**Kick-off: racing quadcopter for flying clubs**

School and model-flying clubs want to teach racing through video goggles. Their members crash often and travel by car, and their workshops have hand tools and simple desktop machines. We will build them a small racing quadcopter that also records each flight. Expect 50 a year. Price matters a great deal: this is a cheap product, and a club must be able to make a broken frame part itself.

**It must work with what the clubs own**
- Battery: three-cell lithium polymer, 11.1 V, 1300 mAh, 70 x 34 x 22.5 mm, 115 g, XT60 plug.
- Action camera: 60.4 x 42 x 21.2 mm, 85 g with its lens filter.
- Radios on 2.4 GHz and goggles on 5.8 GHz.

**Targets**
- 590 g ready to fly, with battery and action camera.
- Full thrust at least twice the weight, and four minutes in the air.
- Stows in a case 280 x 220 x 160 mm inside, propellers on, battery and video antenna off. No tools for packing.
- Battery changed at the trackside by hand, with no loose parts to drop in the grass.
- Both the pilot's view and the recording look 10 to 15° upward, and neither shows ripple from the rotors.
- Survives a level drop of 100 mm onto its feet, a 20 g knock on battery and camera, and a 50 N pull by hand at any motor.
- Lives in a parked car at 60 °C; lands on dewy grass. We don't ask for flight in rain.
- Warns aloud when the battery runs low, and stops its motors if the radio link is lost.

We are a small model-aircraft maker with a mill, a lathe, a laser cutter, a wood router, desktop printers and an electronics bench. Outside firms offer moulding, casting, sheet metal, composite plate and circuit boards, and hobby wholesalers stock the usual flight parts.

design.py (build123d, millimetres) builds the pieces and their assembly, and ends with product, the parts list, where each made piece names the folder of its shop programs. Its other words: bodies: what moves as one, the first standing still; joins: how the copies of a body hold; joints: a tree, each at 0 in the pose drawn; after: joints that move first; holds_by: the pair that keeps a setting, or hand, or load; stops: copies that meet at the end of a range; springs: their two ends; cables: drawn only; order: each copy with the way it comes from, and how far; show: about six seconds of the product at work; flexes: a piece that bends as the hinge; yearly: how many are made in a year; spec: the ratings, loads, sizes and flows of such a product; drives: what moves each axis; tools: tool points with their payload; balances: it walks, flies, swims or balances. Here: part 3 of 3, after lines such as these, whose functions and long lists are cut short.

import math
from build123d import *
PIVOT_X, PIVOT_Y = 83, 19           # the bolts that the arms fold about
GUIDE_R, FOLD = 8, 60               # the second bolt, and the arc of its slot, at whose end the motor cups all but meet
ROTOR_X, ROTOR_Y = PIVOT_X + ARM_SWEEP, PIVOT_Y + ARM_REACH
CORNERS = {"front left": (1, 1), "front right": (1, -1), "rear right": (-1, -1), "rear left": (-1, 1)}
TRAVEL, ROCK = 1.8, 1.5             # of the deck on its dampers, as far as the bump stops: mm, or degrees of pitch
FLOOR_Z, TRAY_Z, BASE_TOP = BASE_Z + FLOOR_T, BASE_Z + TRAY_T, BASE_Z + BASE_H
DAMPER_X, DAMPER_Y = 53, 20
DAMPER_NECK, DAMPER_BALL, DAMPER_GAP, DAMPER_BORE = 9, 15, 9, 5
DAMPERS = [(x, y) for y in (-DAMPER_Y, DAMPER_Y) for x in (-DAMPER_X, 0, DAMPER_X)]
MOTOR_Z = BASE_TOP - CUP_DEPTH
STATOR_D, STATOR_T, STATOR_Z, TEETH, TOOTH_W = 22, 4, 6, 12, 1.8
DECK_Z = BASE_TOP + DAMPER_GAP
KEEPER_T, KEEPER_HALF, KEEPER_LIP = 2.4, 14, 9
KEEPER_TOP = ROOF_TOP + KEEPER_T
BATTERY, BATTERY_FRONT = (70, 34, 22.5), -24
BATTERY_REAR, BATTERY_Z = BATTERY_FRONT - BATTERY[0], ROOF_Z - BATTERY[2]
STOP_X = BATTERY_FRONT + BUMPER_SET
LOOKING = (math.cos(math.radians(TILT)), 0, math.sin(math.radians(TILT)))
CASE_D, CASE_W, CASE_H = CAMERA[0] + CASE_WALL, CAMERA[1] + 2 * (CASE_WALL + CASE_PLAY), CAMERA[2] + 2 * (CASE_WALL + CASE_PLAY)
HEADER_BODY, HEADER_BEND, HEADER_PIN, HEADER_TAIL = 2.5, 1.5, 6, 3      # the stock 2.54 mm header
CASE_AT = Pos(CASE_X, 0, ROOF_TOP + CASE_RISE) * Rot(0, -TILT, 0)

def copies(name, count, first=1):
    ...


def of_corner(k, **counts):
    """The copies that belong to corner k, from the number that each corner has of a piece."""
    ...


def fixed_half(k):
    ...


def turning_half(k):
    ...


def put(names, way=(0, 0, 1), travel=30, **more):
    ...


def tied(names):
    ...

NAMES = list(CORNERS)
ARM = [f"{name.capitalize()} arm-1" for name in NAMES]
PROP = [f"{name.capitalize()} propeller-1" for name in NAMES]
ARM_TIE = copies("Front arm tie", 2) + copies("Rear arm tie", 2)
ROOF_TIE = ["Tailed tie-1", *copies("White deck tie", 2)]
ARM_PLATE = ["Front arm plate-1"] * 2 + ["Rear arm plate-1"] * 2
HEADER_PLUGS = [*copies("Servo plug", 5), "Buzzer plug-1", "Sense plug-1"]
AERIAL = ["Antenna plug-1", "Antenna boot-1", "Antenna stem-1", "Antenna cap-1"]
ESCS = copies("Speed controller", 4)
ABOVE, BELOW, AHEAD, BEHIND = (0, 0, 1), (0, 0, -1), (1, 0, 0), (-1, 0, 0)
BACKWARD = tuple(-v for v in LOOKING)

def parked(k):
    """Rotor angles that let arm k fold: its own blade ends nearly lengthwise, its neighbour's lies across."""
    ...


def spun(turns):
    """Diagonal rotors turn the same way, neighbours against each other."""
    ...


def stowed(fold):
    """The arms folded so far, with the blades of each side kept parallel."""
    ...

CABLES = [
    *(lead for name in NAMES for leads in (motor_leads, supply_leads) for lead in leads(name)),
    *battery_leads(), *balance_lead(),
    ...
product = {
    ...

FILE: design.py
    "joins": [
        *([f"Controller tape-{k}", other, "glue"] for k in range(1, 5) for other in ("Base-1", f"Speed controller-{k}")),
        *([damper, plate, "snap"] for damper in copies("Damper", 6) for plate in ("Base-1", "Control deck-1")),
        *([ARM_TIE[k], ARM[k], "tie"] for k in range(4)),
        *([copy, "Top deck-1", "tie"] for copy in [*ROOF_TIE, "Transmitter tie-1"]),
        *([copy, "Control deck-1", "tie"] for copy in ("Double tie-1", "Black deck tie-1", "Video tie-1")),
        *([copy, "Standoff-7", "tie"] for copy in copies("Aerial tie", 2)),
        ["Safety tie-1", "Damper-2", "tie"], ["Safety tie-2", "Damper-5", "tie"],      # loose loops through the dampers and round both levels
        ["Anchor tie-1", "Base-1", "tie"], ["Plug tie-1", "Base-1", "tie"], ["Plug tie-1", "Frame plug-1", "tie"],
        ["Pin header-1", "Flight controller-1", "solder"],
        *([copy, "Pin header-1", "press"] for copy in HEADER_PLUGS),
        ["Receiver tape-1", "Control deck-1", "glue"], ["Receiver-1", "Receiver tape-1", "glue"],
        ["Transmitter tape-1", "Top deck-1", "glue"], ["Video transmitter-1", "Transmitter tape-1", "glue"],
        ["Battery pad-1", "Control deck-1", "glue"], ["Battery bumper-1", "Battery stop-1", "glue"], ["Buzzer-1", "Top deck-1", "glue"],
        ["Battery plug-1", "Frame plug-1", "press"], ["Camera plug-1", "Pilot camera-1", "press"],
        *([copy, "Camera clip-1", "press"] for copy in copies("Clip insert", 2)),      # knurled and melted in
        ["Knob insert-1", "Tall knob-1", "press"], ["Knob insert-2", "Short knob-1", "press"],
        *([copy, "Top deck-1", "glue"] for copy in copies("Camera cushion", 2)),
        ["Camera lens-1", "Action camera-1", "glue"],       # the barrel is built into the camera as sold
        ["Action camera-1", "Camera case-1", "snap"], ["Action camera-1", "Camera case-1", "press"],
        ["Camera case-1", "Camera clip-1", "snap"], ["Filter ring-1", "Camera lens-1", "press"],
    ],
    "joints": [
        *({"name": f"{name} fold", "type": "hinge", "on": "frame", "moves": f"{name} arm", "at": [sx * PIVOT_X, sy * PIVOT_Y, FLOOR_Z], "axis": [0, 0, sx * sy],
           "range": [0, FOLD], "holds_by": [ARM_PLATE[k], ARM[k]], "after": parked(k)} for k, (name, (sx, sy)) in enumerate(CORNERS.items())),
        *({"name": f"{name} rotor", "type": "hinge", "on": f"{name} arm", "moves": f"{name} rotor", "at": [sx * ROTOR_X, sy * ROTOR_Y, MOTOR_Z + STATOR_Z], "axis": [0, 0, 1]}
          for name, (sx, sy) in CORNERS.items()),
        # The deck floats on all six dampers, 1.8 mm every way and in roll too
        {"name": "suspension", "type": "hinge", "flexes": "Damper-2", "on": "frame", "moves": "deck", "at": [0, -DAMPER_Y, BASE_TOP + DAMPER_GAP / 2], "axis": [0, 1, 0],
         "range": [-ROCK, ROCK]},
    ],
    "springs": [{"copy": f"Damper-{k + 1}", "from": ["frame", [x, y, BASE_TOP]], "to": ["deck", [x, y, DECK_Z]]} for k, (x, y) in enumerate(DAMPERS) if x],
    "stops": [{"joint": f"{name} fold", "at": at, "between": [ARM[k], f"Arm bolt-{2 * k + 2}"]} for k, name in enumerate(NAMES) for at in (0, FOLD)]
             + [{"joint": "suspension", "at": at, "between": ["Control deck-1", "Base-1"]} for at in (-ROCK, ROCK)],
    # 2300 rpm/V gives 4.15 mN m an ampere: 0.05 N m at 12 A, and 21,000 rpm under the propeller's load.
    # The flight controller limits the throttle to 88%, so that a fresh pack of 12.6 V keeps to the 12 A.
    "drives": [{"joint": f"{name} rotor", "by": [f"Stator-{k + 1}", f"Magnet ring-{k + 1}"], "rated": 0.04, "peak": 0.05, "speed": 21000 * 6} for k, name in enumerate(NAMES)],
    "tools": [{"on": "Camera clip-1", "at": list(CASE_AT.position + Vector(6, 0, 24)), "payload_kg": 0.085}],
    "balances": True,
    "cables": CABLES,
    "order": [
        put("Base-1"),
        put(copies("Landing gear", 2), BELOW), put(copies("Gear bolt", 4)), put(copies("Gear nut", 4), BELOW),
        # The harness of power board, speed controllers, plug and video leads is soldered on the bench, from the board's bare side, and laid in whole.
        put(copies("Controller tape", 4)), put(["Power board-1", *ESCS, "Frame plug-1"]), put(copies("Power board screw", 2)),
        tied(["Anchor tie-1", "Plug tie-1"]),
        *(step for k, name in enumerate(NAMES) for step in (
            {"group": f"{name} arm", "steps": [put(ARM[k]), put(fixed_half(k) + turning_half(k)), put(of_corner(k, Motor_washer=4), BELOW),
                                               put(of_corner(k, Motor_screw=4), BELOW), tied([ARM_TIE[k]])]},
            put(f"@{name} arm"))),
        put(["Front arm plate-1", "Rear arm plate-1"]), put(copies("Steel washer", 8)), put(copies("Wave washer", 8)), put(copies("Arm bolt", 8)),
        put(copies("Nylon washer", 8), BELOW), put(copies("Arm nut", 8), BELOW),
        *(put(copies("Bullet connector", 12)[k::3]) for k in (0, 2, 1)), tied(["Lead tie-1"]),
        put(copies("Damper", 6)),
        {"group": "control deck", "steps": [
            put("Control deck-1"), put(copies("Standoff", 8)), put(copies("Lower deck screw", 6), BELOW), put(copies("Knob bolt", 2), BELOW, 50),
            put(copies("Knob bolt nut", 2), BELOW), put(copies("Board spacer", 4)), put(copies("Spacer screw", 4), BELOW),
            {"group": "controller", "steps": [put("Flight controller-1"), put("Pin header-1")]},
            put("@controller"), put(copies("Board nut", 4)), put(["Receiver tape-1", "Battery pad-1"]), put("Receiver-1"),
            {"group": "bulkhead", "steps": [put("Battery stop-1"), put("Battery bumper-1", BEHIND)]}, put("@bulkhead"),
            {"group": "pilot camera", "steps": [put("Pilot camera plate-1"), put("Pilot camera-1", BACKWARD), put(copies("Pilot camera screw", 2), BACKWARD)]},
            put("@pilot camera"), tied(["Double tie-1", "Black deck tie-1", *copies("Aerial tie", 2)])]},
        put("@control deck"), *({"put": [copy], "path": [[HEADER_PIN + 2, 0, 0], [0, 0, 30]]} for copy in HEADER_PLUGS),
        {"put": ["Camera plug-1"], "path": [[3 * v for v in BACKWARD], [0, 0, 30]]}, tied([*copies("Safety tie", 2), "Video tie-1"]),
        {"group": "top deck", "steps": [
            put("Top deck-1"), put("Socket washer-1", BELOW), put("Antenna socket-1", BELOW), put("Socket lock washer-1"), put("Socket nut-1"), put("Buzzer-1"),
            {"group": "clip", "steps": [put("Camera clip-1"), put(copies("Clip insert", 2), BELOW)]},
            put("@clip", travel=60), put(copies("Clip screw", 2), BELOW),
            put(["Transmitter tape-1", *copies("Camera cushion", 2)]), put("Video transmitter-1"), tied(["Transmitter tie-1", *ROOF_TIE])]},
        put("@top deck"), put(copies("Upper deck screw", 6)), put(AERIAL),
        {"group": "camera", "steps": [put("Camera case-1"), put(["Action camera-1", "Camera lens-1"], LOOKING)]},
        put("@camera", (0, 1, 0), 70),
        put(["Filter ring-1", "Filter glass-1"], LOOKING),
        put("Battery-1", BEHIND, 80), put("Balance plug-1", BEHIND), tied(["Balance tie-1"]),
        put("Battery keeper-1"), put("Knob spacer-1"),
        *(step for name, insert in zip(("Tall knob", "Short knob"), copies("Knob insert", 2)) for step in (
            {"group": name.lower(), "steps": [put(f"{name}-1"), put(insert, BELOW)]}, put(f"@{name.lower()}"))),
        put("Battery plug-1", BEHIND),
        put(PROP), put(copies("Propeller washer", 4)), put(copies("Propeller nut", 4)),
    ],
    "show": [
        {"move": stowed(0), "seconds": 0.4},
        {"move": stowed(FOLD), "seconds": 1.2},
        {"move": stowed(0), "seconds": 1.2},
        {"move": spun(1), "seconds": 0.8},
        {"move": {**spun(4), "suspension": -1}, "seconds": 1, "steady": True},
        {"move": {**spun(8), "suspension": 0}, "seconds": 1.3, "steady": True},
    ],
    # This frame, with its motor cups, camera wedge, battery stop and double floor, weighs about 195 g with its hardware.
    # Loads: each rotor's full thrust, a hand on an arm against its stop, and 20 g on the camera and the battery in a knock.
    "spec": {"grams": 590, "volts": 11.1, "loads": [
        *({"on": ARM[k], "newtons": 4.5, "way": [0, 0, 1], "at": [sx * ROTOR_X, sy * ROTOR_Y, MOTOR_Z]} for k, (sx, sy) in enumerate(CORNERS.values())),
        {"joint": "front left fold", "newtons": 50},
        {"on": "Camera clip-1", "newtons": 18, "way": list(LOOKING), "at": list((CASE_AT * Pos(CASE_D, 0, CASE_H / 2)).position)},
        {"on": "Battery keeper-1", "newtons": 23, "way": list(BEHIND), "at": [BATTERY_REAR, 0, KEEPER_TOP - KEEPER_LIP]},
        {"on": "Battery stop-1", "newtons": 23, "way": list(AHEAD), "at": [STOP_X, 0, BATTERY_Z + BATTERY[2] / 2]}]},
}
